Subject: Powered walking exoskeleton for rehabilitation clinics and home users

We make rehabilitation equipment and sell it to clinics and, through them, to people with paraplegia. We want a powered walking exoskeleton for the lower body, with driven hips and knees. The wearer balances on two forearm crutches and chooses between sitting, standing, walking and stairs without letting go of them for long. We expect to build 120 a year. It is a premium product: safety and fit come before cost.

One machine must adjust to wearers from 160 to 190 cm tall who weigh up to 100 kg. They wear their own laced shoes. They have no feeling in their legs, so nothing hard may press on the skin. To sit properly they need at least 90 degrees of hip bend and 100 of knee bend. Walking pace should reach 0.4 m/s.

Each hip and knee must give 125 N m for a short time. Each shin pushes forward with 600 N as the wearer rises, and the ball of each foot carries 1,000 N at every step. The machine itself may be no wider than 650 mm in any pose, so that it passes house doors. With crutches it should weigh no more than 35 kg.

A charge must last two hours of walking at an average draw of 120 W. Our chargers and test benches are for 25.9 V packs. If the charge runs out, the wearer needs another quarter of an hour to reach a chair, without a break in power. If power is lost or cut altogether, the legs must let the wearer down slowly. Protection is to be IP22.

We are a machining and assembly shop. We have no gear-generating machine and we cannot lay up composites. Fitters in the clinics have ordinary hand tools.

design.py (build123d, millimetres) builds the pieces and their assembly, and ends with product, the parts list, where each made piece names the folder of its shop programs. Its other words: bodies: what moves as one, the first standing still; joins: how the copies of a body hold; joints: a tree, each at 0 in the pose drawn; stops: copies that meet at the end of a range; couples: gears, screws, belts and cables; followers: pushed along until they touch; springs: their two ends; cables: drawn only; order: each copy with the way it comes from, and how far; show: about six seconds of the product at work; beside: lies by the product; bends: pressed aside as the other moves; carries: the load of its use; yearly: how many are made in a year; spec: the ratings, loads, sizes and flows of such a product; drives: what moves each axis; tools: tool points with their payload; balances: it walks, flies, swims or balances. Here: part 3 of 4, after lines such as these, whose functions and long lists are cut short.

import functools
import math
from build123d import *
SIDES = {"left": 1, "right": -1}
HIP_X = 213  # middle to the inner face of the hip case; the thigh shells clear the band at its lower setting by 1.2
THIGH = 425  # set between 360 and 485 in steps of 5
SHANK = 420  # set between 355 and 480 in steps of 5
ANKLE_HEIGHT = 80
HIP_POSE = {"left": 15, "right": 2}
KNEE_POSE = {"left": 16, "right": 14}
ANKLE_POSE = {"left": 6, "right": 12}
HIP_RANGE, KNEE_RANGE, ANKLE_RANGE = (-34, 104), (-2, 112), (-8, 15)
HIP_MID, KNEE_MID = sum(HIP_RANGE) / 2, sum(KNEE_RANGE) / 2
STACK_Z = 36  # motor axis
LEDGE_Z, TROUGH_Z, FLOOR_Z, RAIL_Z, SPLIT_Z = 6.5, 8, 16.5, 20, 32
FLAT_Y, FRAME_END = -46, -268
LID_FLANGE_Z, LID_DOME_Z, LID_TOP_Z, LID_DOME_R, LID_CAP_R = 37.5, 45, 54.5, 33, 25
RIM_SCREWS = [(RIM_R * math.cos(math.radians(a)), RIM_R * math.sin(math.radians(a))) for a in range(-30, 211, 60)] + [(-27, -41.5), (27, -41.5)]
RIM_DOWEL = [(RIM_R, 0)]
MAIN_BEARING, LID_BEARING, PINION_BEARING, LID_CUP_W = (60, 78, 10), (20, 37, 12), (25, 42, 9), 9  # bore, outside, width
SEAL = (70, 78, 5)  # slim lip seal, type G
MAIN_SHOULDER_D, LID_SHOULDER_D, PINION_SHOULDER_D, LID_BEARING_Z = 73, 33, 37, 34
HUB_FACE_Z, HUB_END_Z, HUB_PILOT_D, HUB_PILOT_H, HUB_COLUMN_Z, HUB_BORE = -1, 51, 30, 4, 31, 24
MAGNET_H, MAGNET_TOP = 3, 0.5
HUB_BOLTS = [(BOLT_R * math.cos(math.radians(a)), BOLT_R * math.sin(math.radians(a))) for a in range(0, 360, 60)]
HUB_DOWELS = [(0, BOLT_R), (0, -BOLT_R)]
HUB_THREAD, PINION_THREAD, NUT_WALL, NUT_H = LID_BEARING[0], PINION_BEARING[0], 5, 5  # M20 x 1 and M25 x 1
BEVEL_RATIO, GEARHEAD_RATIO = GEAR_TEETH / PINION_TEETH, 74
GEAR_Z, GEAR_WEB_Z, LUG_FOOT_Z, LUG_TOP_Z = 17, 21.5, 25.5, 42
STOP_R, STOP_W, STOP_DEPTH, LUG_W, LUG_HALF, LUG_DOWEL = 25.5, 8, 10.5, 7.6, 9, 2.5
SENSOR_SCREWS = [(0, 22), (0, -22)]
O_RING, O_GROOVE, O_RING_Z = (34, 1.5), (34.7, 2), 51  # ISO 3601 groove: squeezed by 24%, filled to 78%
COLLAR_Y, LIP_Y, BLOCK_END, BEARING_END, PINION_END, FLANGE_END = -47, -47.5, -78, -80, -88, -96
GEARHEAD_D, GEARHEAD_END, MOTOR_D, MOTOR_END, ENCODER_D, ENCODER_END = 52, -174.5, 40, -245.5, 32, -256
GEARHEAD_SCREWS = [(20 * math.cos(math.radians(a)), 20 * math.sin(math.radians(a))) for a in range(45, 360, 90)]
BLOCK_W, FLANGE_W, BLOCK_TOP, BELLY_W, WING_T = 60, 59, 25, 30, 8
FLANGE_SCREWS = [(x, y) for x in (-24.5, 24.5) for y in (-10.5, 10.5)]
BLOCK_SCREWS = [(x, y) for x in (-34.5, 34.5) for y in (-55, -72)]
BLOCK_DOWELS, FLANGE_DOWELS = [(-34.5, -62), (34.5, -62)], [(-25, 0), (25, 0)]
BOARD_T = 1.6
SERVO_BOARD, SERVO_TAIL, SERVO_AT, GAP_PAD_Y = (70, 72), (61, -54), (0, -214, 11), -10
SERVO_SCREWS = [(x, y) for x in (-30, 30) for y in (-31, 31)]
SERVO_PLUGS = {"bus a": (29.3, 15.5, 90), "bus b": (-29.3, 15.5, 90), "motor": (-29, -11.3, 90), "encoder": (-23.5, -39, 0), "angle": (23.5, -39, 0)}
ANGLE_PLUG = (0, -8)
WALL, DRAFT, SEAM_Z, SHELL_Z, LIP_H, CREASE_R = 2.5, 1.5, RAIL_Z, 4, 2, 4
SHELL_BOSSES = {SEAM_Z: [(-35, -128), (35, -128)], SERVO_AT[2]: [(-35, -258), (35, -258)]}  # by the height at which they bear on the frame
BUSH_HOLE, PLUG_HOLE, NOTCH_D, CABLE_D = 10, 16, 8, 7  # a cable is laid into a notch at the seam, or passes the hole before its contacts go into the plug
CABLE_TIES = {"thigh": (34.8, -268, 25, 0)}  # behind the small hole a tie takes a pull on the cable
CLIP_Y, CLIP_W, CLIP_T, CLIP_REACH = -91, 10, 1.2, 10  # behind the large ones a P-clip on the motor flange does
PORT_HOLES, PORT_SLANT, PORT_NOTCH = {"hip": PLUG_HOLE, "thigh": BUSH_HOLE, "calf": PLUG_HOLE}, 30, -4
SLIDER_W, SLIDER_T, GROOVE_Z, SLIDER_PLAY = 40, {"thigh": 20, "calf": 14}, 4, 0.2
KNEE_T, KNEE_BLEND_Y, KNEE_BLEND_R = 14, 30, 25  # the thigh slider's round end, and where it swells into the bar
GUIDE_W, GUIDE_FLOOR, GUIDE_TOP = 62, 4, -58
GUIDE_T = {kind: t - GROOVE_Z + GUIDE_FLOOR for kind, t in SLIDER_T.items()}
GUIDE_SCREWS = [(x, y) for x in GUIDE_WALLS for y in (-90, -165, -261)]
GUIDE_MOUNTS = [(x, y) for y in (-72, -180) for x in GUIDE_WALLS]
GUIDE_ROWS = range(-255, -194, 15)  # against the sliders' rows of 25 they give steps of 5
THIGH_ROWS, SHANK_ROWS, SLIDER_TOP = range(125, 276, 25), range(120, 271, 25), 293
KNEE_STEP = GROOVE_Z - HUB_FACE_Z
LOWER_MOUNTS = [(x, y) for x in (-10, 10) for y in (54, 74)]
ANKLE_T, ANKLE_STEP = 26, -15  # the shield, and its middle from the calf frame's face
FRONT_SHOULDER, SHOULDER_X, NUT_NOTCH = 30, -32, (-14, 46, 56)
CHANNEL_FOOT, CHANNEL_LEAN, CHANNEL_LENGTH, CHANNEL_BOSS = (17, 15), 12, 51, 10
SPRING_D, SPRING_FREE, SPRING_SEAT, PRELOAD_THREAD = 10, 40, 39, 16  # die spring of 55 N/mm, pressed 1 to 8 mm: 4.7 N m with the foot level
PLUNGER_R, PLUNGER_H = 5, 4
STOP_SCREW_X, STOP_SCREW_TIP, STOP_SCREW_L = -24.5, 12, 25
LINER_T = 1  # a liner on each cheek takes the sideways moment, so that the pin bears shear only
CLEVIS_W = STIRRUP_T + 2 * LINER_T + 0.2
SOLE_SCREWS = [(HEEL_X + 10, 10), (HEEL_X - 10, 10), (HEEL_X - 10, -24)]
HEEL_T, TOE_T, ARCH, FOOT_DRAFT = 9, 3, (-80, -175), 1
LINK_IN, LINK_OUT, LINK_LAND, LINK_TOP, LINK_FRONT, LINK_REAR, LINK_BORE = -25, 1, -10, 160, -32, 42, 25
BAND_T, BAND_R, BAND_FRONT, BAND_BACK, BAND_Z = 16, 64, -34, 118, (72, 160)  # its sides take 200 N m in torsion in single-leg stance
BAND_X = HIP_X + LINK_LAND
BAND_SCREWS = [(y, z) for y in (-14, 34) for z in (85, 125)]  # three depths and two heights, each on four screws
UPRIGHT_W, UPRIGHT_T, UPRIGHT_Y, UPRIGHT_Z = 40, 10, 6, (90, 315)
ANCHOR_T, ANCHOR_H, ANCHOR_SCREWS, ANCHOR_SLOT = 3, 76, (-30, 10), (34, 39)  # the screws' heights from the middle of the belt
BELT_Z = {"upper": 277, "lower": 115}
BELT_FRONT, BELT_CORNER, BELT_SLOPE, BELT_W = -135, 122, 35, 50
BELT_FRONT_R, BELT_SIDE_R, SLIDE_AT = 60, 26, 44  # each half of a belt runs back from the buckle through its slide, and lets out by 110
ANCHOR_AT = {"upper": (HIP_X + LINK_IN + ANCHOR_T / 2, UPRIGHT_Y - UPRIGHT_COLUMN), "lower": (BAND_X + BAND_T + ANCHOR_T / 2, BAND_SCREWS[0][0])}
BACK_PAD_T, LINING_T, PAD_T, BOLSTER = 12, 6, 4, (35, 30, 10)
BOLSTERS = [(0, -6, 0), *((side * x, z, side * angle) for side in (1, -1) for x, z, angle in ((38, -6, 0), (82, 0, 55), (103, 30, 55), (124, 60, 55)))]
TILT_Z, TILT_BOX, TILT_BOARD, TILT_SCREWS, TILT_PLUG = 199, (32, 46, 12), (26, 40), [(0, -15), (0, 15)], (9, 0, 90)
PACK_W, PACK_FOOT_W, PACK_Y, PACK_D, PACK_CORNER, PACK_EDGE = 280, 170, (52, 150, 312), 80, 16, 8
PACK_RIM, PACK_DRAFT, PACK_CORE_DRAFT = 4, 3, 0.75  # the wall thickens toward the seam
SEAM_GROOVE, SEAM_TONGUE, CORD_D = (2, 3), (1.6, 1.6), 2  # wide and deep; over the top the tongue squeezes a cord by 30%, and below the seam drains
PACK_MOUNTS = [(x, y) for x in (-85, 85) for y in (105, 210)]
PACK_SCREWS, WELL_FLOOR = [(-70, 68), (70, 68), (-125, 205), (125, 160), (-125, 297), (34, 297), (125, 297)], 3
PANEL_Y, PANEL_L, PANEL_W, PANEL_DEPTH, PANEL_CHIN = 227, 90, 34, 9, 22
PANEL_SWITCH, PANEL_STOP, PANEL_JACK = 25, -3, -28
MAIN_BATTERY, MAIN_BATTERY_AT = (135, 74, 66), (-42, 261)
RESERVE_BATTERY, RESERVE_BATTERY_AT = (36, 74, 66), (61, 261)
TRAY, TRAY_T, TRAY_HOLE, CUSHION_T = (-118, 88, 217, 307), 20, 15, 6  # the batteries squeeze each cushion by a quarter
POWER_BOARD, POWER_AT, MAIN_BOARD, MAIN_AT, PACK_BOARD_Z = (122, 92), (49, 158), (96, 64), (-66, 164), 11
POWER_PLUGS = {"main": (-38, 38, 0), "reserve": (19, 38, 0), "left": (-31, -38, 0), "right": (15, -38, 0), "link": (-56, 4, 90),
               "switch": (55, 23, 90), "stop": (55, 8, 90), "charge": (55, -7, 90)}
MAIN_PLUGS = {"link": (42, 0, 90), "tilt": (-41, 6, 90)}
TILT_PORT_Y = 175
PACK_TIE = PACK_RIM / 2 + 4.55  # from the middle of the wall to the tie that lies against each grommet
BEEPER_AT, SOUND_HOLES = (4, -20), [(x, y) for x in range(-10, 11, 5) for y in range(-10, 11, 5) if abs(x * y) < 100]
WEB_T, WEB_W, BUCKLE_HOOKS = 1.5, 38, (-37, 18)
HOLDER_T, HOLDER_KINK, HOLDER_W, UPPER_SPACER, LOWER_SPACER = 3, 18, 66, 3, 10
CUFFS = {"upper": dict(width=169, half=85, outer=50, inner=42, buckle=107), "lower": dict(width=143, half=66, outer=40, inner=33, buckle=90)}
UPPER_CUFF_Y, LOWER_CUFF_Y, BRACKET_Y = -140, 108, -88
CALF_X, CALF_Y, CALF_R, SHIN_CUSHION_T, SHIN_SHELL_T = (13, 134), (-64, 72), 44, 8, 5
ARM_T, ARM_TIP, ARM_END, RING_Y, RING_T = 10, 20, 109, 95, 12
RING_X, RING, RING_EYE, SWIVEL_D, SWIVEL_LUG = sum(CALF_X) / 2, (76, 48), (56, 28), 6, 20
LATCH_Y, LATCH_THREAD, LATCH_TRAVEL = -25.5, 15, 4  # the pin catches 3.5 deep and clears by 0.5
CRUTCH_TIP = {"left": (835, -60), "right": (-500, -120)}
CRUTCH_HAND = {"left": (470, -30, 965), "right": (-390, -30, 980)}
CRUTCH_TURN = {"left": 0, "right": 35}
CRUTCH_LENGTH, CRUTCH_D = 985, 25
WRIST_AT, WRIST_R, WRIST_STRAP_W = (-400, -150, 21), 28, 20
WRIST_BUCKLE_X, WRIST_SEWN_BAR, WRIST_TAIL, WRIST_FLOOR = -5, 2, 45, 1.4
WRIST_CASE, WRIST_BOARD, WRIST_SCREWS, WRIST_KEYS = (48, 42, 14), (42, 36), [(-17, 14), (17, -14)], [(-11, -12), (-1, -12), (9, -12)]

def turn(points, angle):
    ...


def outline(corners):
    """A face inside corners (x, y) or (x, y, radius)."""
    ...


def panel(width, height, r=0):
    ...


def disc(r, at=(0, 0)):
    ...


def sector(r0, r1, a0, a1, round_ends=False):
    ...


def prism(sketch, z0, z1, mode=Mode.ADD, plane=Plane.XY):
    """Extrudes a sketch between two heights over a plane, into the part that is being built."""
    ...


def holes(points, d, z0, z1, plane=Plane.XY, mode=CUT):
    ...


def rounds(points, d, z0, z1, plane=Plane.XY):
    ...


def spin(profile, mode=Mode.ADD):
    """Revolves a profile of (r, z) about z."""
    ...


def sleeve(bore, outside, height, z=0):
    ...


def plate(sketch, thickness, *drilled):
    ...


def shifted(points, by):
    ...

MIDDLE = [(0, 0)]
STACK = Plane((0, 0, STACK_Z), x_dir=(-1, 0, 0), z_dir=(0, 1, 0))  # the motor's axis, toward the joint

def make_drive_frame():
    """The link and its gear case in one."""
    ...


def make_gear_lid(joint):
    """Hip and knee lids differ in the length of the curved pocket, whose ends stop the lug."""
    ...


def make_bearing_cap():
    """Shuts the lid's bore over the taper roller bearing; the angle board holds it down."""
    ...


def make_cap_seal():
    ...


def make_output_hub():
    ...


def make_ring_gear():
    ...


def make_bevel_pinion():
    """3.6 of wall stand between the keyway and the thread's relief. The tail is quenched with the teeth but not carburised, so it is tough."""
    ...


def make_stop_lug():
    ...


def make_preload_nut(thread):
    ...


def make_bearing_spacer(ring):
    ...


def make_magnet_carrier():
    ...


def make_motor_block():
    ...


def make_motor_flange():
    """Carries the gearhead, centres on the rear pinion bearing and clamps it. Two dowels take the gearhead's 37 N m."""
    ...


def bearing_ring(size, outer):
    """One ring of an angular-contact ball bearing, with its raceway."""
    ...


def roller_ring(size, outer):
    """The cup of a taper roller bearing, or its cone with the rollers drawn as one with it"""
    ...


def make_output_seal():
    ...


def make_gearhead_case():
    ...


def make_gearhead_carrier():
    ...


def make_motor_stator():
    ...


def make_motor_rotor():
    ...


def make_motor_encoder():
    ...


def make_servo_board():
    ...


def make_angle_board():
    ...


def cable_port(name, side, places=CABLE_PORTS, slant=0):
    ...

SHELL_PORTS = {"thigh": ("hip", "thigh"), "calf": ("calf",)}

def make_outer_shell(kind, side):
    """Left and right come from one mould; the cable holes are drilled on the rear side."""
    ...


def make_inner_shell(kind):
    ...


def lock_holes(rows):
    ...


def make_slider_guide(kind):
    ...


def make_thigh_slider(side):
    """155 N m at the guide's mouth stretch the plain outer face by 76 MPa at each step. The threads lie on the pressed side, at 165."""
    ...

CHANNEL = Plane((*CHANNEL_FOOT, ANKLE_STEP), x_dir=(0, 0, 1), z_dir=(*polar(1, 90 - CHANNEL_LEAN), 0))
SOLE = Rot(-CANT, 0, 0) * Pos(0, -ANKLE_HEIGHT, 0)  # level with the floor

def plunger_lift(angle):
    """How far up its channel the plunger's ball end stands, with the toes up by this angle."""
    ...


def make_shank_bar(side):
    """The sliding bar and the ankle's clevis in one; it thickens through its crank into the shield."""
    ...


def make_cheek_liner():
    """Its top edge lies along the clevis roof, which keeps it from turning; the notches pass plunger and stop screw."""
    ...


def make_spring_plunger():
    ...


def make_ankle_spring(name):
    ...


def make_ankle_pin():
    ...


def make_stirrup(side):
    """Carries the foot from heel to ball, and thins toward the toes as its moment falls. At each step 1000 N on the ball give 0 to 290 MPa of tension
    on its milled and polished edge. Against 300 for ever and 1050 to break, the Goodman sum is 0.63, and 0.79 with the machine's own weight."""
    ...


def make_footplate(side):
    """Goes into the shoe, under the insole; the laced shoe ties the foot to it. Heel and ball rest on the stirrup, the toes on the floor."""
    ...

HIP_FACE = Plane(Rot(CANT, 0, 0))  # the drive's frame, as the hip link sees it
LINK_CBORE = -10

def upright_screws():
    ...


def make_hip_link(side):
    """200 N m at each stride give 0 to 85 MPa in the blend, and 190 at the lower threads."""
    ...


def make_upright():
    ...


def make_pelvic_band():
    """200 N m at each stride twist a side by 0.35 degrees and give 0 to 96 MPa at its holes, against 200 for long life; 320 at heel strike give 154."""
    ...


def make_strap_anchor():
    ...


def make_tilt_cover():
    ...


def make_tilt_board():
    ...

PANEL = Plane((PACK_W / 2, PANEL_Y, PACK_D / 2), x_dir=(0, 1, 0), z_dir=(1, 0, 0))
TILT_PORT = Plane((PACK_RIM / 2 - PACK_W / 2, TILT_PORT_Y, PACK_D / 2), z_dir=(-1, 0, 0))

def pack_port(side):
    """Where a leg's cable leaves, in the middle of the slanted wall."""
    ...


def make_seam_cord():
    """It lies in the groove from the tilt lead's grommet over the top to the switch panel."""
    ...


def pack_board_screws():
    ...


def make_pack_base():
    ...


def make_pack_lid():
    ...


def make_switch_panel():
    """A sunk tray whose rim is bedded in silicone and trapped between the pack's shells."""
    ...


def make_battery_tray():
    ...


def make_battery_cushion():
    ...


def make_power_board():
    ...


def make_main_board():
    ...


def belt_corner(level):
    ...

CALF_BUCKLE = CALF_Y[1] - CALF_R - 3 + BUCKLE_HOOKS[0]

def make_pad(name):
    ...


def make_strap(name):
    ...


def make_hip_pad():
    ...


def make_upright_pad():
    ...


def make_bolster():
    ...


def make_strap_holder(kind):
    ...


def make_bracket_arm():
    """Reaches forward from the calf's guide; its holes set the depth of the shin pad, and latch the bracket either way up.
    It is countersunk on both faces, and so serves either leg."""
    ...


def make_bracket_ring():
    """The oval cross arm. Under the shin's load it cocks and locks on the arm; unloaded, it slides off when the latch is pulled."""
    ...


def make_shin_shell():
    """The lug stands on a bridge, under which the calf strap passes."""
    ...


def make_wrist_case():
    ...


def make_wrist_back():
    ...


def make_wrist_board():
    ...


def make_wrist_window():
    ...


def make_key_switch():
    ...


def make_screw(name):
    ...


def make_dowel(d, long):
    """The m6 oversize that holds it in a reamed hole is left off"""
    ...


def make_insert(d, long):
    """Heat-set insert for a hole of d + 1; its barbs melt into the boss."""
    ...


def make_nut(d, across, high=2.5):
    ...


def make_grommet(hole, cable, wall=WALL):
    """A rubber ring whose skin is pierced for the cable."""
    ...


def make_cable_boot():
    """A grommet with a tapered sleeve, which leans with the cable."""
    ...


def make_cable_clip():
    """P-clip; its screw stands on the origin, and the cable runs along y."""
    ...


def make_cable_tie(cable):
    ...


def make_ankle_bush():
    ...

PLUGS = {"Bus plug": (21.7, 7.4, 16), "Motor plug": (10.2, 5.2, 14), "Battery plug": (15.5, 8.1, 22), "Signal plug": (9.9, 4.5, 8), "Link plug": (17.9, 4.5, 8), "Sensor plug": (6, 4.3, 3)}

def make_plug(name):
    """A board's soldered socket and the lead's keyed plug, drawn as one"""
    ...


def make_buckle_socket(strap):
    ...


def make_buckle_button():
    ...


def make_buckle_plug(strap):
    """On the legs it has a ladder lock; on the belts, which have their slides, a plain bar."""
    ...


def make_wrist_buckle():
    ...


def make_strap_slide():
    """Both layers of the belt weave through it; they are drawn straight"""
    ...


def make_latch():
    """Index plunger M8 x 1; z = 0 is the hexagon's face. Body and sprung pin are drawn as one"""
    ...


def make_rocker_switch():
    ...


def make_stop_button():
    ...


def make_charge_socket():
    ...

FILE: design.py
def make_battery(size):
    return plate(panel(*size[:2], 6), size[2])


CRUTCH_GRIP = Plane((0, 0, CRUTCH_LENGTH), x_dir=(1, 0, 0), z_dir=(0, -1, 0))
CRUTCH_ARM = Plane(Pos(0, 0, CRUTCH_LENGTH) * Rot(-18, 0, 0))


def make_crutch():
    """Telescopic forearm crutch, from the middle of its rubber tip up."""
    top, arm = CRUTCH_LENGTH, CRUTCH_ARM
    with BuildPart() as crutch:
        spin([(0, -20), (14, -14), (20, 0), (20, 6), (14, 22), (13, 48), (9.5, 48), (9.5, 480), (13, 480), (13, 495), (11, 495), (11, 570), (14, 570), (14, 585),
              (12.5, 585), (12.5, top - 90), (15, top - 85), (16, top + 10), (0, top + 16)])
        rounds(MIDDLE, CRUTCH_D, 0, 225, arm)
        revolve(CRUTCH_GRIP.location * Plane.XZ.location * outline([(0, 0), (12, 0), (14, 25), (17, 70, 100), (15, 112), (20, 120), (20, 128, 3), (0, 128)]), Axis(CRUTCH_GRIP.origin, CRUTCH_GRIP.z_dir))
        prism(Pos(0, -55) * sector(43, 47, -65, 245, True), 195, 230, plane=arm)
        holes([(0, z) for z in range(620, 871, 25)], 6, 11, 14, Plane.XZ)  # height holes
    return crutch.part


# ======== Where each copy sits, and the order in which they go together
# Screws in metal, the ankles' set screws and the preload nuts go in with medium thread lock
# "tie" is webbing looped through slots, and a "threaded" pad is wrapped in by hand with its strap
PLACED, BODIES, JOINS, JOINTS, COUPLES, DRIVES, STOPS, FOLLOWERS, SPRINGS, BENDS, CABLES = {}, {"pelvis": []}, [], [], [], [], [], [], [], [], []
HERE, FLIP = Location(), Rot(180, 0, 0)
OUT, IN, UP, DOWN = (0, 0, 1), (0, 0, -1), (0, 1, 0), (0, -1, 0)


def spots(points, z, turned_by=HERE):
    return [Pos(x, y, z) * turned_by for x, y in points]


def point(frame, *p):
    return [round(v, 4) for v in (frame * Pos(*p)).position]


def heading(frame, way):
    return [round(v, 7) for v in ((frame * Pos(*way)).position - frame.position).normalized()]


class Bench:
    """A group of pieces that is built up in one frame."""

    def __init__(self, name, body, frame):
        self.name, self.body, self.frame, self.steps = name, body, frame, []

    def at(self, frame, body=None):
        other = Bench(self.name, body or self.body, self.frame * frame)
        other.steps = self.steps
        return other

    def place(self, piece, spot=HERE):
        PLACED.setdefault(piece, []).append(self.frame * spot)
        BODIES.setdefault(self.body, []).append(f"{piece}-{len(PLACED[piece])}")
        return BODIES[self.body][-1]

    def step(self, copies, way=OUT, travel=60):
        how = {"in_place": way} if isinstance(way, str) else {"from": heading(self.frame, way), "travel": travel}
        self.steps.append({"put": copies, **(how if self.steps else {})})

    def put(self, piece, where=HERE, way=OUT, travel=60, **joins):
        copies = [self.place(piece, spot) for spot in (where if isinstance(where, list) else [where])]
        self.step(copies, way, travel)
        JOINS.extend([copy, other, kind] for copy in copies for kind, other in joins.items())
        return copies[0]

    def take(self, group, way=OUT, travel=80, lift=0):
        moves = [[round(run * v, 4) for v in heading(self.frame, toward)] for toward, run in ((OUT, lift), (way, travel))]
        how = {"path": moves} if lift else {"from": heading(self.frame, way), "travel": travel}
        self.steps += [{"group": group.name, "steps": group.steps}, {"put": ["@" + group.name], **(how if self.steps else {})}]

    def bearing(self, piece, z, way, turning, housing=None, shaft=None):
        """A ring is pressed where its seat is named; the others are push fits, which the preload nut closes up."""
        outer, inner = self.place(f"{piece} outer ring", Pos(0, 0, z)), self.at(HERE, turning).place(f"{piece} inner ring", Pos(0, 0, z))
        self.step([outer, inner], way)
        JOINS.extend([ring, home, "press"] for ring, home in ((outer, housing), (inner, shaft)) if home)

    def buckle(self, size, spot):
        halves = [self.place(f"Buckle socket {size}", spot), self.place(f"Buckle plug {size}", spot)]
        if size == BELT_W:
            halves.append(self.place(f"Buckle button {size}", spot))
        self.step(halves, tuple(Plane(spot).z_dir), 15)
        return halves

    def via(self, p, way=None):
        return [self.body, point(self.frame, *p), *([heading(self.frame, way)] if way else [])]

    def port(self, plane, way, out=0):
        return self.via(tuple(plane.origin + plane.z_dir * out), tuple(plane.z_dir * way))


def coming(piece):
    return f"{piece}-{len(PLACED.get(piece, [])) + 1}"


def hinge(name, on, moves, frame, axis, **more):
    JOINTS.append({"name": name, "type": "hinge", "on": on, "moves": moves, "at": point(frame, 0, 0, 0), "axis": heading(frame, axis), **more})


def cable(d, *through):
    CABLES.append({"d": d, "finish": "black rubber", "through": list(through)})


def leg_frames(name, height):
    side = SIDES[name]
    link = Plane((side * HIP_X, 0, height), x_dir=(0, side, 0), z_dir=(side, 0, 0)).location
    thigh = link * HIP_FACE.location * Rot(0, 0, -side * HIP_POSE[name])
    shank = thigh * Pos(0, -THIGH, KNEE_STEP) * Rot(0, 0, side * KNEE_POSE[name])
    ankle = shank * Pos(0, -SHANK, ANKLE_STEP)
    return link, thigh, shank, ankle


HIP_Z = ANKLE_HEIGHT - leg_frames("right", 0)[3].position.Z  # the right sole is on the floor

def build_drive(name, joint, frame):
    """One of the four drives, closed in its housing."""
    side, hip = SIDES[name], joint == "hip"
    kind, body, parent = ("thigh", f"{name} thigh", "pelvis") if hip else ("calf", f"{name} shank", f"{name} thigh")
    way, pose, span = (-side, HIP_POSE[name], HIP_RANGE) if hip else (side, KNEE_POSE[name], KNEE_RANGE)
    axis, hub_turn = f"{name} {joint}", way * (sum(span) / 2 - pose)
    pinion_turn = Rot(0, 0, -BEVEL_RATIO * hub_turn)

    unit = Bench(f"{axis} drive", body, frame)
    output = unit.at(Rot(0, 0, hub_turn), parent)
    case = unit.put("Drive frame")
    unit.put("Lid dowel", spots(RIM_DOWEL, SPLIT_Z - 6), press=case)
    unit.put("Block dowel", spots(BLOCK_DOWELS, RAIL_Z - 8), press=case)
    unit.bearing("Main bearing", SEAL[2], IN, parent, case, coming("Output hub"))
    unit.put("Output seal", way=IN, press=case)
    hub = output.put("Output hub", way=IN)
    output.put("Hub dowel", spots(HUB_DOWELS, GEAR_WEB_Z + LUG_DOWEL - 35), press=hub)
    gear = output.put("Ring gear")
    lug = output.put("Stop lug")
    output.put("Gear screw", spots(HUB_BOLTS[:1] + HUB_BOLTS[3:], GEAR_WEB_Z))
    output.put("Lug screw", spots(HUB_BOLTS[1:3], LUG_FOOT_Z))

    motor = Bench(f"{axis} motor", body, frame * STACK.location)
    carrier, rotor = motor.at(pinion_turn, f"{axis} pinion").place("Gearhead carrier"), motor.at(HERE, f"{axis} rotor").place("Motor rotor")
    stator = motor.place("Motor stator")
    motor.step([motor.place("Gearhead case"), carrier, stator, rotor, motor.place("Motor encoder")])
    motor.put("Motor flange")
    motor.put("Gearhead screw", spots(GEARHEAD_SCREWS, FLANGE_END + 4))
    stack = Bench(f"{axis} stack", body, frame * STACK.location)
    shaft = stack.at(pinion_turn, f"{axis} pinion")
    block = stack.put("Motor block")
    stack.put("Block dowel", spots(FLANGE_DOWELS, BLOCK_END - 6), IN, press=block)
    for row in (1, 2):
        stack.bearing("Pinion bearing", LIP_Y - row * PINION_BEARING[2], IN, shaft.body, shaft=coming("Bevel pinion"))
    stack.put("Bearing spacer", Pos(0, 0, BEARING_END + PINION_BEARING[2]), IN)
    shaft.put("Inner spacer", Pos(0, 0, BEARING_END + PINION_BEARING[2]), IN)
    stack.bearing("Pinion bearing", BEARING_END, IN, shaft.body)
    shaft.put("Backlash shim", Pos(0, 0, LIP_Y))
    pinion = shaft.put("Bevel pinion")
    shaft.put("Pinion nut", Pos(0, 0, BEARING_END) * FLIP, IN)
    stack.take(motor, IN)
    stack.put("Flange screw", spots(FLANGE_SCREWS, FLAT_Y - 5))
    unit.put("Gap pad", Pos(0, SERVO_AT[1] + GAP_PAD_Y, TROUGH_Z), glue=case)
    unit.take(stack)
    unit.put("Block screw", spots(BLOCK_SCREWS, RAIL_Z + WING_T))

    top = Bench(f"{axis} lid", body, frame)
    lid = top.put(f"{joint.title()} gear lid")
    top.bearing("Lid bearing", LID_BEARING_Z, OUT, parent, lid)
    unit.take(top)
    unit.put("Rim screw", spots(RIM_SCREWS, LID_FLANGE_Z))
    output.put("Preload nut", Pos(0, 0, LID_BEARING_Z + LID_BEARING[2]))
    holder = output.put("Magnet carrier", Pos(0, 0, HUB_END_Z), glue=hub)
    output.put("Sensor magnet", Pos(0, 0, HUB_END_Z + MAGNET_TOP - MAGNET_H), glue=holder)
    cap = Bench(f"{axis} cap", body, frame)
    cap.put("Bearing cap")
    cap.put("Cap seal", Pos(0, 0, O_RING_Z), IN, 10)
    unit.take(cap)
    sensor = unit.put("Angle board", Pos(0, 0, LID_TOP_Z))
    unit.put("Sensor screw", spots(SENSOR_SCREWS, LID_TOP_Z + BOARD_T))
    unit.put("Sensor plug", Pos(*ANGLE_PLUG, LID_TOP_Z + BOARD_T), solder=sensor)

    servo = Bench(f"{axis} servo", body, frame * Pos(*SERVO_AT))
    board = servo.put("Servo board")
    for plug, (x, y, angle) in SERVO_PLUGS.items():
        servo.put({"b": "Bus plug", "m": "Motor plug"}.get(plug[0], "Signal plug"), Pos(x, y, BOARD_T) * Rot(0, 0, angle), solder=board)
    unit.take(servo, DOWN, 95, lift=1.5)
    unit.put("Board screw", spots(shifted(SERVO_SCREWS, SERVO_AT), SERVO_AT[2] + BOARD_T))
    clip = unit.at(Plane((side * FLANGE_W / 2, CLIP_Y, STACK_Z), x_dir=IN, z_dir=(side, 0, 0)).location)
    clip.put("Cable clip", travel=20)
    clip.put("Clip screw", Pos(0, 0, 2 * CLIP_T), travel=20)

    cover = Bench(f"{axis} cover", body, frame)
    shell = cover.put(f"{name.title()} {kind} shell")
    cover.put("Shell insert", [spot for z, bosses in SHELL_BOSSES.items() for spot in spots(bosses, z, FLIP)], IN, press=shell)
    for port in SHELL_PORTS[kind]:
        rubber = {"hip": "Cable boot", "thigh": "Cable grommet", "calf": "Plug grommet"}[port]
        cover.at(cable_port(port, side).location).put(rubber, Rot(0, 0, 90 - 90 * side), travel=15, snap=shell)
        if port in CABLE_TIES:
            cover.put("Cable tie", cable_port(port, side, CABLE_TIES).location, "tied")
    unit.put(f"{kind.title()} inner shell", way=IN)
    unit.take(cover)
    for piece, bosses in zip(("Shell screw", "Short shell screw"), SHELL_BOSSES.values()):
        unit.put(piece, spots(bosses, SHELL_Z, FLIP), IN)
    unit.put("Thigh guide" if hip else "Slider guide", way=IN)
    unit.put("Thigh guide screw" if hip else "Guide screw", spots(GUIDE_SCREWS, GUIDE_FLOOR - GUIDE_T[kind], FLIP), IN)

    hinge(axis, parent, body, frame, (0, 0, way), range=[a - pose for a in span])
    STOPS.extend({"joint": axis, "at": a - pose, "between": [lug, lid]} for a in span)
    hinge(f"{axis} pinion", body, f"{axis} pinion", stack.frame * Pos(0, 0, BLOCK_DOWELS[0][1]), OUT)
    hinge(f"{axis} rotor", body, f"{axis} rotor", stack.frame * Pos(0, 0, GEARHEAD_END - 4), OUT)
    COUPLES.append({"follows": f"{axis} pinion", "drive": axis, "ratio": way * BEVEL_RATIO, "between": [pinion, gear]})
    COUPLES.append({"follows": f"{axis} rotor", "drive": f"{axis} pinion", "ratio": GEARHEAD_RATIO, "between": [rotor, carrier], "unit": True})
    DRIVES.append({"joint": axis, "by": [stator, rotor], "rated": 32, "peak": 125, "speed": 170, "brake": False})  # 0.18 and 0.7 N m x 259 x 0.7

    cable(3, unit.via((-12, MOTOR_END + 7, 52), (-0.7, 0.7, 0.2)), servo_plug(unit, "motor", "Motor plug", -1))
    cable(2, unit.via((-16, ENCODER_END + 6, 36), (-1, 0.3, 0)), servo_plug(unit, "encoder", "Signal plug", -1))
    cable(2, unit.via((0, ANGLE_PLUG[1] - 2.2, 57.8), DOWN), unit.via((23, -30, 56.5), (0.6, -0.7, -0.2)), unit.via((29.5, -48, 53.8), DOWN), unit.via((29.5, -80, 53.8), DOWN),
          unit.via((22.5, -120, 54), DOWN), unit.via((22, -205, 50), DOWN), servo_plug(unit, "angle", "Signal plug", -1))
    return unit


def servo_plug(unit, name, piece, way):
    x, y, _ = SERVO_PLUGS[name]
    return unit.via((x, y + SERVO_AT[1], SERVO_AT[2] + BOARD_T + PLUGS[piece][2]), (0, 0, way))


def lock_screws(unit, kind, setting, rows):
    row = next(y for y in GUIDE_ROWS if setting + y in rows)
    unit.put("Lock screw", spots(lock_holes([row]), -GUIDE_T[kind], FLIP), IN, 25)


def cuff_frame(side, y, z):
    return Plane((0, y, z), x_dir=IN, z_dir=(0, side, 0)).location


def build_cuff(leg, name, kind):
    """A padded thigh strap on its holder."""
    upper, c = kind == "upper", CUFFS[kind]
    y, face, gap = (UPPER_CUFF_Y, -GUIDE_T["thigh"], UPPER_SPACER) if upper else (LOWER_CUFF_Y - THIGH, GROOVE_Z - SLIDER_T["thigh"], LOWER_SPACER)
    screws = GUIDE_MOUNTS if upper else shifted(LOWER_MOUNTS, (0, -THIGH))
    leg.put(f"{kind.title()} spacer", spots(screws, face - gap), IN, 20)
    holder = leg.put(f"{kind.title()} strap holder", Pos(0, y, face - gap - HOLDER_T), IN, 20)
    leg.put(f"{kind.title()} holder screw", spots(screws, face - gap - HOLDER_T, FLIP), IN, 30)
    cuff = leg.at(cuff_frame(SIDES[name], y, face - gap))
    halves = cuff.buckle(WEB_W, Plane((c["buckle"], c["half"] - WEB_T / 2, 0), x_dir=(1, 0, 0), z_dir=UP).location)
    strap = cuff.put(f"{kind.title()} thigh strap", way="threaded", sew=halves[0], tie=holder)
    JOINS.append([strap, halves[1], "tie"])
    return [strap, cuff.put(f"{name.title()} thigh pad" if upper else "Lower thigh pad", way="threaded", sew=strap), *halves]


def build_bracket(leg, name):
    """The knee bracket, with the shin pad and the calf strap."""
    face = -GUIDE_T["calf"]
    cuff = leg.at(cuff_frame(SIDES[name], BRACKET_Y, face))
    level = Rot(0, 0, 0) if SIDES[name] > 0 else Rot(180, 0, 0)
    arm = leg.put("Bracket arm", Pos(0, BRACKET_Y, face - ARM_T / 2) * Rot(0, 90 + 90 * SIDES[name], 0), IN, 20)
    leg.put("Arm screw", spots(GUIDE_MOUNTS[:2], face - ARM_T, FLIP), IN, 30)
    cross = Pos(0, RING_Y, 0) * Rot(90, 0, 0) * level
    front = Bench(f"{name} bracket", leg.body, cuff.frame)
    ring = front.put("Bracket ring", cross)
    shell = front.put("Shin shell", way=DOWN)
    across = Pos(RING_X, RING_Y, 0) * Rot(0, 90, 0)
    front.put("Swivel spacer", [across * Pos(0, 0, z) for z in (SWIVEL_LUG / 2, -SWIVEL_LUG / 2 - 17.5)], UP)
    front.put("Swivel pin", across * Pos(0, 0, -35), (1, 0, 0), 90, press=ring)
    front.put("Swivel insert", Pos(RING_X, RING_Y + 11, 0) * Rot(-90, 0, 0), UP, press=shell)
    front.put("Swivel set screw", Pos(RING_X, RING_Y + SWIVEL_D / 2 + 8, 0) * Rot(-90, 0, 0), UP)
    cuff.take(front, UP)
    cuff.at(cross * Pos(ARM_T / 2, LATCH_Y, 0) * Rot(-90, 0, 0)).put("Bracket latch", way=IN, travel=25)
    halves = cuff.buckle(WEB_W, Plane((CALF_X[1] - WEB_T / 2, CALF_BUCKLE, 0), x_dir=DOWN, z_dir=(1, 0, 0)).location)
    strap = cuff.put("Calf strap", way="threaded", sew=halves[0], tie=shell)
    JOINS.append([strap, halves[1], "tie"])
    lining = cuff.put("Shin pad", way="threaded", sew=strap)
    cuff.put("Tibia pad", way=DOWN, travel=20, glue=lining)  # quilted on
    return [strap, lining, *halves]


def build_foot(name, frame):
    side, shank, body = SIDES[name], f"{name} shank", f"{name} foot"
    flexed = Rot(0, 0, -side * ANKLE_POSE[name])
    foot = Bench(body, body, frame * flexed)
    stirrup = foot.put(f"{name.title()} stirrup")
    foot.put("Ankle bush", travel=20, press=stirrup)
    sole = foot.at(SOLE * Plane((0, 0, 0), x_dir=(0, 0, side), z_dir=UP).location)
    sole.put(f"{name.title()} footplate", way=(-side, 0, 2), travel=30)
    sole.put("Sole screw", spots([(side * x, y) for x, y in SOLE_SCREWS], HEEL_T), travel=20)

    ankle = Bench(f"{name} ankle", shank, frame)
    block = ankle.put(f"{name.title()} shank bar", Pos(0, 0, -ANKLE_STEP))
    ankle.put("Cheek liner", [Rot(0, 90 - 90 * side, 0) * Pos(0, 0, z) for z in (-CLEVIS_W / 2, CLEVIS_W / 2 - LINER_T)], DOWN)
    ankle.take(foot, DOWN)
    ankle.put("Ankle pin", way=IN, travel=30)
    ankle.put("Pin washer", Pos(0, 0, ANKLE_T / 2))
    ankle.put("Pin screw", Pos(0, 0, ANKLE_T / 2 + 1.2))
    channel = ankle.at(Plane((side * CHANNEL_FOOT[0], CHANNEL_FOOT[1], 0), x_dir=OUT, z_dir=(side * CHANNEL.z_dir.X, CHANNEL.z_dir.Y, 0)).location)
    lift = plunger_lift(ANKLE_POSE[name])
    plunger = channel.at(HERE, f"{name} plunger").put("Spring plunger", Pos(0, 0, lift), travel=62)
    spring = channel.put(f"{name.title()} ankle spring", Pos(0, 0, lift + PLUNGER_H), travel=52)
    channel.put("Preload screw", Pos(0, 0, SPRING_SEAT + 12), travel=15)
    stop = ankle.put("Stop screw", Pos(side * STOP_SCREW_X, STOP_SCREW_TIP + STOP_SCREW_L, 0) * Rot(-90, 0, 0), UP, 25)
    ankle.put("Jam nut", Pos(side * STOP_SCREW_X, FRONT_SHOULDER, 0) * Rot(-90, 0, 30), UP, 12)

    low, high = (a - ANKLE_POSE[name] for a in ANKLE_RANGE)
    hinge(f"{name} ankle", shank, body, frame, (0, 0, -side), range=[low, high], holds_by="load", after={f"{name} hip": 40, f"{name} knee": 40})  # the toes go down once the leg is raised
    JOINTS.append({"name": f"{name} plunger", "type": "slide", "on": shank, "moves": f"{name} plunger", "at": point(channel.frame, 0, 0, lift + 2), "axis": heading(channel.frame, OUT),
                   "range": [round(plunger_lift(ANKLE_RANGE[1]) - lift - 0.1, 1), round(plunger_lift(ANKLE_RANGE[0]) - lift + 0.1, 1)]})
    FOLLOWERS.append({"joint": f"{name} plunger", "between": [plunger, stirrup], "toward": -1})
    SPRINGS.append({"copy": spring, "from": [shank, point(channel.frame, 0, 0, SPRING_SEAT)], "to": [f"{name} plunger", point(channel.frame, 0, 0, lift + PLUNGER_H)]})
    STOPS.extend([{"joint": f"{name} ankle", "at": high, "between": [stirrup, stop]}, {"joint": f"{name} ankle", "at": low, "between": [stirrup, block]}])
    return ankle


def build_leg(name, pack):
    side = SIDES[name]
    link_frame, thigh_frame, shank_frame, ankle_frame = leg_frames(name, HIP_Z)
    thigh, calf = build_drive(name, "hip", thigh_frame), build_drive(name, "knee", shank_frame)
    calf.take(build_foot(name, ankle_frame), DOWN, 170)
    lock_screws(calf, "calf", SHANK, SHANK_ROWS)
    slider = calf.at(Rot(0, 0, -side * KNEE_POSE[name]) * Pos(0, 0, -KNEE_STEP), thigh.body)
    slider.put(f"{name.title()} thigh slider", way=IN)
    slider.put("Knee screw", spots(turn(HUB_BOLTS, side * KNEE_MID), GROOVE_Z - KNEE_T, FLIP), IN, 30)
    link = thigh.at(thigh_frame.inverse() * link_frame, "pelvis")
    plate_copy = link.put(f"{name.title()} hip link", way=tuple(-HIP_FACE.z_dir))
    link.at(HIP_FACE.location).put("Hip screw", spots(turn(HUB_BOLTS, -side * HIP_MID), LINK_CBORE, FLIP), IN, 30)
    upright = link.put("Upright", Pos(side * UPRIGHT_Y, 0, LINK_IN - UPRIGHT_T), IN)
    link.put("Upright screw", spots([(side * x, y) for x, y in upright_screws()], LINK_LAND), travel=30)
    link.put("Hip pad", Pos(0, 0, LINK_IN - LINING_T), IN, glue=plate_copy)  # both linings hold by hook-and-loop tape
    link.put("Upright pad", Pos(side * UPRIGHT_Y, 0, LINK_IN - UPRIGHT_T - LINING_T), IN, glue=upright)
    thigh.take(calf, DOWN, 170)
    lock_screws(thigh, "thigh", THIGH, THIGH_ROWS)
    soft = build_cuff(thigh, name, "upper")
    above, below = build_cuff(thigh, name, "lower"), build_bracket(thigh.at(thigh_frame.inverse() * shank_frame, calf.body), name)
    BENDS.extend([a, b] for a in above[:2] for b in below[:2])  # behind a knee bent past 100 degrees the straps press each other aside; they are drawn stiff

    rear, front = ("bus a", "bus b")[::side]
    clipped = lambda unit: [unit.via((side * ((FLANGE_W + CABLE_D) / 2 + CLIP_T), CLIP_Y + end * CLIP_W / 2, STACK_Z + CLIP_REACH), DOWN) for end in (1, -1)]
    down = lambda unit: [*clipped(unit), unit.via((side * 27, -126, 49), DOWN), unit.via((side * 28, -178, 48), DOWN), servo_plug(unit, rear, "Bus plug", -1)]
    hip, leave, enter, out = cable_port("hip", side, slant=PORT_SLANT), cable_port("thigh", side), cable_port("calf", side, slant=PORT_SLANT), pack_port(side)
    plug = Vector(*shifted([POWER_PLUGS[name][:2]], POWER_AT)[0], PACK_BOARD_Z + BOARD_T + PLUGS["Bus plug"][2])
    ahead = Vector(out.origin.X - plug.X, out.origin.Y + 5 - plug.Y).normalized()
    trunk = Bench("", "pelvis", Pos(0, 0, HIP_Z))
    cable(CABLE_D, pack.via(tuple(plug), OUT), pack.via(tuple(plug + ahead * 20 + Vector(0, 0, 16)), tuple(ahead)), pack.port(out, 1, -PACK_TIE), pack.port(out, 1, 6),
          trunk.via((side * 185, 165, 75), (side, -0.2, 0.5)), trunk.via((side * 232, 110, 128), (0.3 * side, -1, 0)),
          thigh.port(hip, -1, 10), thigh.via((side * 37.4, 32, 41.6), (-0.2 * side, -1, 0)), thigh.via((side * 37, 8, 43), DOWN), thigh.via((side * 35.5, -50, 44), DOWN), *down(thigh))
    cable(CABLE_D, servo_plug(thigh, front, "Bus plug", 1), thigh.via((-side * 25, -221, 46), DOWN), thigh.via((-side * 23, -252, 36), (0.2 * side, -1, -0.45)), thigh.via((0, -271, 27), (side, 0, -0.15)),
          thigh.port(cable_port("thigh", side, CABLE_TIES), 1), thigh.port(leave, 1, 10), thigh.via((side * 152, -375, 32), DOWN), calf.via(tuple(enter.origin), tuple(Vector(0, 0, 0.55) - enter.z_dir)), *down(calf))
    return thigh, soft


def build_pack():
    pack = Bench("pack", "pelvis", Plane((0, BAND_BACK + BAND_T, HIP_Z), x_dir=(-1, 0, 0), z_dir=UP).location)
    base = pack.put("Pack base")
    pack.put("Pack insert", spots(PACK_SCREWS, PACK_D / 2), press=base)
    pack.put("Mount insert", spots(PACK_MOUNTS, 10), press=base)
    floor = pack.put("Battery cushion", Pos(0, 0, WALL), glue=base)
    pack.put("Battery tray", Pos(0, 0, WALL + CUSHION_T), glue=floor)
    pack.put("Main battery", Pos(*MAIN_BATTERY_AT, (PACK_D - MAIN_BATTERY[2]) / 2))
    pack.put("Reserve battery", Pos(*RESERVE_BATTERY_AT, (PACK_D - RESERVE_BATTERY[2]) / 2))
    kinds = {"main": "Battery plug", "reserve": "Battery plug", "left": "Bus plug", "right": "Bus plug", "link": "Link plug"}
    ends = {}
    for piece, at, plugs in (("Power board", POWER_AT, POWER_PLUGS), ("Main board", MAIN_AT, MAIN_PLUGS)):
        board = pack.put(piece, Pos(*at, PACK_BOARD_Z))
        for plug, (x, y, angle) in plugs.items():
            kind = kinds.get(plug, "Signal plug")
            pack.put(kind, Pos(at[0] + x, at[1] + y, PACK_BOARD_Z + BOARD_T) * Rot(0, 0, angle), solder=board)
            ends[piece[0], plug] = (at[0] + x, at[1] + y, PACK_BOARD_Z + BOARD_T + PLUGS[kind][2])
    pack.put("Pack board screw", spots(pack_board_screws(), PACK_BOARD_Z + BOARD_T))
    controls = Bench("switch panel", "pelvis", pack.frame * PANEL.location)
    tray = controls.put("Switch panel")
    controls.put("Power switch", Pos(PANEL_SWITCH, 0, -PANEL_DEPTH), snap=tray)
    for piece, x in (("Stop button", PANEL_STOP), ("Charge socket", PANEL_JACK)):
        controls.put(piece, Pos(x, 0, -PANEL_DEPTH))
        controls.put(f"{piece} nut", Pos(x, 0, -PANEL_DEPTH - 4.5), IN)
    pack.put("Seam cord", Pos(0, 0, PACK_D / 2 - SEAM_GROOVE[1] + CORD_D / 2))
    pack.take(controls)
    for grommet, tie, ports in (("Pack grommet", "Cable tie", (pack_port(1), pack_port(-1))), ("Lead grommet", "Lead tie", (TILT_PORT,))):
        pack.put(grommet, [port.location for port in ports])
        pack.put(tie, [port.offset(-PACK_TIE).location for port in ports], "tied")
    top = Bench("pack lid", "pelvis", pack.frame)
    lid = top.put("Pack lid")
    top.put("Battery cushion", Pos(0, 0, PACK_D - WALL - CUSHION_T), IN, glue=lid)
    top.put("Vent membrane", Pos(*shifted([BEEPER_AT], MAIN_AT)[0], PACK_D - WALL) * FLIP, IN, glue=lid)
    pack.take(top)
    JOINS.extend([tray, shell, "glue"] for shell in (base, lid))
    pack.put("Pack screw", spots(PACK_SCREWS, PACK_D / 2 + WELL_FLOOR))

    for plug, at, size in (("main", (0, MAIN_BATTERY_AT[1]), MAIN_BATTERY), ("reserve", RESERVE_BATTERY_AT, RESERVE_BATTERY)):
        cable(6, pack.via((at[0], at[1] - size[1] / 2, 58), DOWN), pack.via(ends["P", plug], IN))
    cable(3, pack.via(ends["P", "link"], OUT), pack.via((-15.5, 163, 31), (-1, 0, 0)), pack.via(ends["M", "link"], IN))
    for plug, x, z in (("switch", PANEL_SWITCH, -20), ("stop", PANEL_STOP, -24), ("charge", PANEL_JACK, -13)):
        cable(2.5, controls.via((x, 0, z - PANEL_DEPTH), IN), pack.via((92, PANEL_Y + x - 18, 44), DOWN), pack.via(ends["P", plug], IN))
    return pack, ends["M", "tilt"]


def build_trunk():
    trunk = Bench("", "pelvis", Pos(0, 0, HIP_Z))
    band = trunk.put("Pelvic band")
    pack, tilt_plug = build_pack()
    trunk.take(pack, UP)
    trunk.put("Mount screw", [Pos(x, BAND_BACK, z) * Rot(90, 0, 0) for x, z in PACK_MOUNTS], DOWN)
    back = trunk.put("Back pad", way=DOWN, travel=150, glue=band)  # hook-and-loop tape, which peels off to reach the pack's screws
    trunk.put("Bolster", [Pos(x, BAND_BACK - BACK_PAD_T, z) * Rot(90, 0, 0) * Rot(0, 0, a) for x, z, a in BOLSTERS], DOWN, glue=back)  # quilted on
    thigh_straps, anchors = [], {}
    for name, side in SIDES.items():
        leg, soft = build_leg(name, pack)
        trunk.take(leg, DOWN, 250)
        thigh_straps.append(soft)
        outward = Rot(0, side * 90, 0)
        for level, (x, y) in ANCHOR_AT.items():
            anchors[level, side] = trunk.put("Strap anchor", Plane((side * x, y, BELT_Z[level]), x_dir=DOWN, z_dir=(1, 0, 0)).location, (side, 0, 0), 20)
            trunk.put(f"{level.title()} anchor screw", [Pos(side * (x + ANCHOR_T / 2), y, BELT_Z[level] + z) * outward for z in ANCHOR_SCREWS], (side, 0, 0), 30)
        trunk.put("Band screw", [Pos(side * (BAND_X + BAND_T), y, z) * outward for y, z in BAND_SCREWS[2:]], (side, 0, 0), 30)

    tilt = trunk.at(Plane((HIP_X + LINK_IN, UPRIGHT_Y, TILT_Z), x_dir=UP, z_dir=(1, 0, 0)).location)
    tilt.put("Tilt spacer", spots(TILT_SCREWS, 0))
    board = tilt.put("Tilt board", Pos(0, 0, UPPER_SPACER))
    tilt.put("Sensor plug", Pos(*TILT_PLUG[:2], UPPER_SPACER + BOARD_T) * Rot(0, 0, TILT_PLUG[2]), solder=board)
    tilt.put("Tilt cover")
    tilt.put("Tilt screw", spots(TILT_SCREWS, TILT_BOX[2]))
    cable(3, tilt.via((11.2, 0, 6.3), (1, 0, 0)), tilt.via((22, 0, 6.3), (1, 0, 0)), trunk.via((207, 62, 182), (-0.1, 1, 0)), trunk.via((178, 140, TILT_PORT_Y), (-0.5, 1, 0)),
          pack.port(TILT_PORT, -1, 8), pack.port(TILT_PORT, -1, -8), pack.via(tilt_plug, IN))

    belts = {}
    for level in BELT_Z:
        z = BELT_Z[level]
        halves = trunk.buckle(BELT_W, Plane((-sum(BUCKLE_HOOKS) / 2, BELT_FRONT + WEB_T / 2, z), x_dir=(1, 0, 0), z_dir=DOWN).location)
        for side in SIDES.values():
            half = trunk.at(Pos(0, 0, z) * Rot(0, 90 - 90 * side, 0))
            slide = half.put("Strap slide", Pos(BELT_CORNER, BELT_FRONT, 0) * Rot(0, 0, BELT_SLOPE) * Pos(SLIDE_AT, 0, 0) * Rot(90, 0, 0), DOWN)
            strap = half.put("Chest strap" if level == "upper" else "Waist strap", way="threaded")
            JOINS.extend([strap, eye, "tie"] for eye in (anchors[level, side], slide, halves[side > 0]))
            belts[level, side] = [strap, half.put("Wing pad", Pos(*belt_corner(level), 0), "threaded", sew=strap), slide, *halves]
    belly = trunk.put("Belly pad", way=UP, travel=30)
    JOINS.extend([belly, belts[level, 1][0], "sew"] for level in BELT_Z)  # to the left halves only: it opens with them, and tucks in behind the right ones
    for side, soft in zip(SIDES.values(), thigh_straps):  # past 90 degrees the thigh strap presses the waist strap aside; they are drawn stiff
        BENDS.extend([a, b] for a in (*belts["lower", side][:2], belly) for b in soft)
        BENDS.extend([a, b] for a in soft[:2] for b in belts["lower", side][2:])

    for name, side in SIDES.items():
        tip = Vector(*CRUTCH_TIP[name], 19.5)
        up = (Vector(*CRUTCH_HAND[name]) - tip).normalized()
        crutch = trunk.at(Pos(0, 0, -HIP_Z) * Plane(tip, x_dir=Vector(UP).cross(up), z_dir=up).location * Rot(0, 0, CRUTCH_TURN[name]))
        crutch.step([crutch.place("Crutch"), crutch.place("Crutch reflector", CRUTCH_GRIP.location * Pos(0, 0, 128))])
    watch = Bench("wrist unit", "pelvis", Pos(*WRIST_AT) * Rot(0, 0, 150))
    face = watch.at(Plane((0, WRIST_R + WEB_T / 2, 0), x_dir=(-1, 0, 0), z_dir=UP).location)
    case = face.put("Wrist case")
    face.put("Wrist window", Pos(1, 5, WRIST_CASE[2] - 1), glue=case)
    keypad = Bench("keypad", "pelvis", face.frame * Pos(0, 0, 6.5))
    board = keypad.put("Wrist board")
    keypad.put("Key switch", spots(WRIST_KEYS, BOARD_T), solder=board)
    face.take(keypad, IN)
    lid = face.put("Wrist back", way=IN)
    face.put("Wrist screw", spots(WRIST_SCREWS, 3, FLIP), IN)
    buckle = watch.put("Wrist buckle", Plane((WRIST_BUCKLE_X, WEB_T / 2 - WRIST_R, 0), x_dir=(1, 0, 0), z_dir=DOWN).location, DOWN)
    watch.put("Wrist strap", way="threaded", glue=lid, tie=buckle)
    trunk.take(watch)
    return trunk.steps


ORDER = build_trunk()


def copies(name, piece):
    return [spot * piece for spot in PLACED[name]]


if __name__ == "__main__":
    assembly = Compound(children=[
        *copies("Pelvic band", make_pelvic_band()),  # Pelvic band
        *copies("Left hip link", make_hip_link(1)),  # Left hip link
        *copies("Right hip link", make_hip_link(-1)),  # Right hip link
        *copies("Upright", make_upright()),  # Upright
        *copies("Strap anchor", make_strap_anchor()),  # Strap anchor
        *copies("Drive frame", make_drive_frame()),  # Drive frame
        *copies("Hip gear lid", make_gear_lid("hip")),  # Hip gear lid
        *copies("Knee gear lid", make_gear_lid("knee")),  # Knee gear lid
        *copies("Bearing cap", make_bearing_cap()),  # Bearing cap
        *copies("Output hub", make_output_hub()),  # Output hub
        *copies("Ring gear", make_ring_gear()),  # Ring gear
        *copies("Bevel pinion", make_bevel_pinion()),  # Bevel pinion
        *copies("Stop lug", make_stop_lug()),  # Stop lug
        *copies("Preload nut", make_preload_nut(HUB_THREAD)),  # Preload nut
        *copies("Pinion nut", make_preload_nut(PINION_THREAD)),  # Pinion nut
        *copies("Bearing spacer", make_bearing_spacer("outer")),  # Bearing spacer
        *copies("Inner spacer", make_bearing_spacer("inner")),  # Inner spacer
        *copies("Magnet carrier", make_magnet_carrier()),  # Magnet carrier
        *copies("Motor block", make_motor_block()),  # Motor block
        *copies("Motor flange", make_motor_flange()),  # Motor flange
        *copies("Servo board", make_servo_board()),  # Servo board
        *copies("Angle board", make_angle_board()),  # Angle board
        *copies("Left thigh shell", make_outer_shell("thigh", 1)),  # Left thigh shell
        *copies("Right thigh shell", make_outer_shell("thigh", -1)),  # Right thigh shell
        *copies("Left calf shell", make_outer_shell("calf", 1)),  # Left calf shell
        *copies("Right calf shell", make_outer_shell("calf", -1)),  # Right calf shell
        *copies("Thigh inner shell", make_inner_shell("thigh")),  # Thigh inner shell
        *copies("Calf inner shell", make_inner_shell("calf")),  # Calf inner shell
        *copies("Thigh guide", make_slider_guide("thigh")),  # Thigh guide
        *copies("Slider guide", make_slider_guide("calf")),  # Slider guide
        *copies("Left thigh slider", make_thigh_slider(1)),  # Left thigh slider
        *copies("Right thigh slider", make_thigh_slider(-1)),  # Right thigh slider
        *copies("Left shank bar", make_shank_bar(1)),  # Left shank bar
        *copies("Right shank bar", make_shank_bar(-1)),  # Right shank bar
        *copies("Cheek liner", make_cheek_liner()),  # Cheek liner
        *copies("Spring plunger", make_spring_plunger()),  # Spring plunger
        *copies("Ankle pin", make_ankle_pin()),  # Ankle pin
        *copies("Left stirrup", make_stirrup(1)),  # Left stirrup
        *copies("Right stirrup", make_stirrup(-1)),  # Right stirrup
        *copies("Left footplate", make_footplate(1)),  # Left footplate
        *copies("Right footplate", make_footplate(-1)),  # Right footplate
        *copies("Tilt cover", make_tilt_cover()),  # Tilt cover
        *copies("Tilt board", make_tilt_board()),  # Tilt board
        *copies("Pack base", make_pack_base()),  # Pack base
        *copies("Pack lid", make_pack_lid()),  # Pack lid
        *copies("Switch panel", make_switch_panel()),  # Switch panel
        *copies("Battery tray", make_battery_tray()),  # Battery tray
        *copies("Battery cushion", make_battery_cushion()),  # Battery cushion
        *copies("Power board", make_power_board()),  # Power board
        *copies("Main board", make_main_board()),  # Main board
        *copies("Back pad", make_pad("back")),  # Back pad
        *copies("Belly pad", make_pad("belly")),  # Belly pad
        *copies("Wing pad", make_pad("wing")),  # Wing pad
        *copies("Left thigh pad", make_pad("left thigh")),  # Left thigh pad
        *copies("Right thigh pad", make_pad("right thigh")),  # Right thigh pad

        *copies("Lower thigh pad", make_pad("lower thigh")),  # Lower thigh pad
        *copies("Shin pad", make_pad("shin")),  # Shin pad
        *copies("Tibia pad", make_pad("tibia")),  # Tibia pad
        *copies("Chest strap", make_strap("chest")),  # Chest strap
        *copies("Waist strap", make_strap("waist")),  # Waist strap
        *copies("Upper thigh strap", make_strap("upper thigh")),  # Upper thigh strap
        *copies("Lower thigh strap", make_strap("lower thigh")),  # Lower thigh strap
        *copies("Calf strap", make_strap("calf")),  # Calf strap
        *copies("Wrist strap", make_strap("wrist")),  # Wrist strap
        *copies("Hip pad", make_hip_pad()),  # Hip pad
        *copies("Upright pad", make_upright_pad()),  # Upright pad
        *copies("Bolster", make_bolster()),  # Bolster
        *copies("Upper strap holder", make_strap_holder("upper")),  # Upper strap holder
        *copies("Lower strap holder", make_strap_holder("lower")),  # Lower strap holder
        *copies("Bracket arm", make_bracket_arm()),  # Bracket arm
        *copies("Bracket ring", make_bracket_ring()),  # Bracket ring
        *copies("Shin shell", make_shin_shell()),  # Shin shell
        *copies("Wrist case", make_wrist_case()),  # Wrist case
        *copies("Wrist back", make_wrist_back()),  # Wrist back
        *copies("Wrist board", make_wrist_board()),  # Wrist board
        *copies("Wrist window", make_wrist_window()),  # Wrist window
        *copies("Main bearing outer ring", bearing_ring(MAIN_BEARING, True)),  # Main bearing outer ring
        *copies("Main bearing inner ring", bearing_ring(MAIN_BEARING, False)),  # Main bearing inner ring
        *copies("Lid bearing outer ring", roller_ring(LID_BEARING, True)),  # Lid bearing outer ring
        *copies("Lid bearing inner ring", roller_ring(LID_BEARING, False)),  # Lid bearing inner ring
        *copies("Pinion bearing outer ring", bearing_ring(PINION_BEARING, True)),  # Pinion bearing outer ring
        *copies("Pinion bearing inner ring", bearing_ring(PINION_BEARING, False)),  # Pinion bearing inner ring
        *copies("Output seal", make_output_seal()),  # Output seal
        *copies("Cap seal", make_cap_seal()),  # Cap seal
        *copies("Gearhead case", make_gearhead_case()),  # Gearhead case
        *copies("Gearhead carrier", make_gearhead_carrier()),  # Gearhead carrier
        *copies("Motor stator", make_motor_stator()),  # Motor stator
        *copies("Motor rotor", make_motor_rotor()),  # Motor rotor
        *copies("Motor encoder", make_motor_encoder()),  # Motor encoder
        *copies("Backlash shim", sleeve(25, 35, COLLAR_Y - LIP_Y)),  # Backlash shim
        *copies("Gap pad", plate(panel(40, 36), SERVO_AT[2] - TROUGH_Z + 0.5)),  # Gap pad
        *copies("Sensor magnet", plate(disc(3), MAGNET_H)),  # Sensor magnet
        *copies("Lid dowel", make_dowel(3, 10)),  # Lid dowel
        *copies("Block dowel", make_dowel(4, 14)),  # Block dowel
        *copies("Hub dowel", make_dowel(5, 35)),  # Hub dowel
        *copies("Swivel pin", make_dowel(SWIVEL_D, 70)),  # Swivel pin
        *copies("Gear screw", make_screw("ISO4762 M6x12")),  # Gear screw
        *copies("Lug screw", make_screw("ISO4762 M6x16")),  # Lug screw
        *copies("Gearhead screw", make_screw("ISO4762 M5x12")),  # Gearhead screw
        *copies("Flange screw", make_screw("ISO4762 M4x40")),  # Flange screw
        *copies("Block screw", make_screw("ISO4762 M5x20")),  # Block screw
        *copies("Rim screw", make_screw("ISO7380 M4x12")),  # Rim screw
        *copies("Sensor screw", make_screw("ISO4762 M2.5x6")),  # Sensor screw
        *copies("Board screw", make_screw("ISO4762 M3x8")),  # Board screw
        *copies("Shell screw", make_screw("ISO7380 M3x25")),  # Shell screw
        *copies("Short shell screw", make_screw("ISO7380 M3x12")),  # Short shell screw
        *copies("Clip screw", make_screw("ISO7380 M4x8")),  # Clip screw
        *copies("Guide screw", make_screw("ISO4762 M4x18")),  # Guide screw
        *copies("Thigh guide screw", make_screw("ISO4762 M4x25")),  # Thigh guide screw
        *copies("Lock screw", make_screw("ISO7380 M8x16")),  # Lock screw
        *copies("Knee screw", make_screw("ISO10642 M6x22")),  # Knee screw
        *copies("Hip screw", make_screw("ISO7380 M6x18")),  # Hip screw
        *copies("Upright screw", make_screw("ISO10642 M6x25")),  # Upright screw
        *copies("Band screw", make_screw("ISO7380 M6x30")),  # Band screw
        *copies("Upper anchor screw", make_screw("ISO7380 M6x12")),  # Upper anchor screw
        *copies("Lower anchor screw", make_screw("ISO7380 M6x30")),  # Lower anchor screw
        *copies("Upper holder screw", make_screw("ISO7380 M5x16")),  # Upper holder screw
        *copies("Lower holder screw", make_screw("ISO7380 M5x22")),  # Lower holder screw
        *copies("Arm screw", make_screw("ISO10642 M5x20")),  # Arm screw
        *copies("Swivel set screw", make_screw("ISO4026 M4x8")),  # Swivel set screw
        *copies("Sole screw", make_screw("ISO10642 M4x8")),  # Sole screw
        *copies("Pin screw", make_screw("ISO7380 M5x10")),  # Pin screw
        *copies("Preload screw", make_screw("ISO4026 M12x12")),  # Preload screw
        *copies("Stop screw", make_screw("ISO4026 M8x25")),  # Stop screw
        *copies("Jam nut", make_nut(8, 13, 4)),  # Jam nut
        *copies("Mount screw", make_screw("ISO10642 M5x25")),  # Mount screw
        *copies("Pack screw", make_screw("ISO7380 M4x10")),  # Pack screw
        *copies("Pack board screw", make_screw("TAPPING 2.9x9.5")),  # Pack board screw
        *copies("Tilt screw", make_screw("ISO7380 M3x20")),  # Tilt screw
        *copies("Wrist screw", make_screw("TAPPING 2.2x9.5")),  # Wrist screw
        *copies("Shell insert", make_insert(3, 6)),  # Shell insert
        *copies("Swivel insert", make_insert(4, 6)),  # Swivel insert
        *copies("Pack insert", make_insert(4, 8)),  # Pack insert
        *copies("Mount insert", make_insert(5, 10)),  # Mount insert
        *copies("Pin washer", sleeve(5.3, 15, 1.2)),  # Pin washer
        *copies("Upper spacer", sleeve(5.3, 10, UPPER_SPACER)),  # Upper spacer
        *copies("Lower spacer", sleeve(5.3, 10, LOWER_SPACER)),  # Lower spacer
        *copies("Tilt spacer", sleeve(3.2, 6, UPPER_SPACER)),  # Tilt spacer
        *copies("Swivel spacer", sleeve(6.2, 8, 17.5)),  # Swivel spacer
        *copies("Ankle bush", make_ankle_bush()),  # Ankle bush
        *copies("Left ankle spring", make_ankle_spring("left")),  # Left ankle spring
        *copies("Right ankle spring", make_ankle_spring("right")),  # Right ankle spring
        *copies("Bracket latch", make_latch()),  # Bracket latch
        *copies("Cable boot", make_cable_boot()),  # Cable boot
        *copies("Cable clip", make_cable_clip()),  # Cable clip
        *copies("Plug grommet", make_grommet(PLUG_HOLE, CABLE_D)),  # Plug grommet
        *copies("Cable grommet", make_grommet(BUSH_HOLE, CABLE_D)),  # Cable grommet
        *copies("Pack grommet", make_grommet(BUSH_HOLE, CABLE_D, PACK_RIM)),  # Pack grommet
        *copies("Lead grommet", make_grommet(BUSH_HOLE, 3, PACK_RIM)),  # Lead grommet
        *copies("Seam cord", make_seam_cord()),  # Seam cord
        *copies("Vent membrane", plate(disc(16), 0.3)),  # Vent membrane
        *copies("Cable tie", make_cable_tie(CABLE_D)),  # Cable tie
        *copies("Lead tie", make_cable_tie(3)),  # Lead tie
        *copies("Bus plug", make_plug("Bus plug")),  # Bus plug
        *copies("Motor plug", make_plug("Motor plug")),  # Motor plug
        *copies("Battery plug", make_plug("Battery plug")),  # Battery plug
        *copies("Signal plug", make_plug("Signal plug")),  # Signal plug
        *copies("Link plug", make_plug("Link plug")),  # Link plug
        *copies("Sensor plug", make_plug("Sensor plug")),  # Sensor plug
        *copies("Buckle socket 38", make_buckle_socket(WEB_W)),  # Buckle socket 38
        *copies("Buckle plug 38", make_buckle_plug(WEB_W)),  # Buckle plug 38
        *copies("Buckle socket 50", make_buckle_socket(BELT_W)),  # Buckle socket 50
        *copies("Buckle plug 50", make_buckle_plug(BELT_W)),  # Buckle plug 50
        *copies("Buckle button 50", make_buckle_button()),  # Buckle button 50
        *copies("Strap slide", make_strap_slide()),  # Strap slide
        *copies("Wrist buckle", make_wrist_buckle()),  # Wrist buckle
        *copies("Main battery", make_battery(MAIN_BATTERY)),  # Main battery
        *copies("Reserve battery", make_battery(RESERVE_BATTERY)),  # Reserve battery
        *copies("Key switch", make_key_switch()),  # Key switch
        *copies("Power switch", make_rocker_switch()),  # Power switch
        *copies("Stop button", make_stop_button()),  # Stop button
        *copies("Stop button nut", make_nut(16, 19)),  # Stop button nut
        *copies("Charge socket", make_charge_socket()),  # Charge socket
        *copies("Charge socket nut", make_nut(8, 11)),  # Charge socket nut
        *copies("Crutch", make_crutch()),  # Crutch
        *copies("Crutch reflector", plate(disc(13), 2)),  # Crutch reflector
    ])


def made(name, material, finish, **more):
    return {name: {"folder": name.lower().replace(" ", "_"), "material": material, "finish": finish, **more}}


def unit(name, material, finish, grams, **more):
    return {"bought": name, "material": material, "finish": finish, "grams": grams, **more}


def screw(name):
    return {"bought": name, "finish": "stainless steel"}


def thread(male, d, pitch, z0, z1, at=(0, 0)):
    return {"male": male, "d": d, "pitch": pitch, "from": [*at, z0], "to": [*at, z1]}


GEAR_MOTOR = "DC servo motor 40 mm, 24 V 150 W, 7500 rpm, 0.18 N m, with planetary gearbox 52 mm 74:1 and 500-line encoder"
BELT_BUCKLE = "low-profile side-release buckle for 50 mm webbing, with locking button"
CRUTCH = "telescopic forearm crutch with rubber tip and reflector"

product = {
    "name": "Powered walking exoskeleton",
    "yearly": 120,
    "pieces": {
        **made("Pelvic band", "aluminium 7075-T6", "black anodised"),
        **made("Left hip link", "aluminium 7075-T6", "black anodised"),
        **made("Right hip link", "aluminium 7075-T6", "black anodised"),
        **made("Upright", "aluminium 7075-T6", "black anodised"),
        **made("Strap anchor", "aluminium 7075-T6", "black anodised"),
        **made("Drive frame", "aluminium 7075-T6", "black anodised"),
        **made("Hip gear lid", "aluminium 7075-T6", "black anodised"),
        **made("Knee gear lid", "aluminium 7075-T6", "black anodised"),
        **made("Bearing cap", "aluminium 6061-T6", "black anodised"),
        **made("Output hub", "alloy steel 42CrMo4", "steel", threads=[thread(True, HUB_THREAD, 1, HUB_END_Z - NUT_H, HUB_END_Z)]),
        **made("Ring gear", "case-hardening steel 16MnCr5", "steel"),
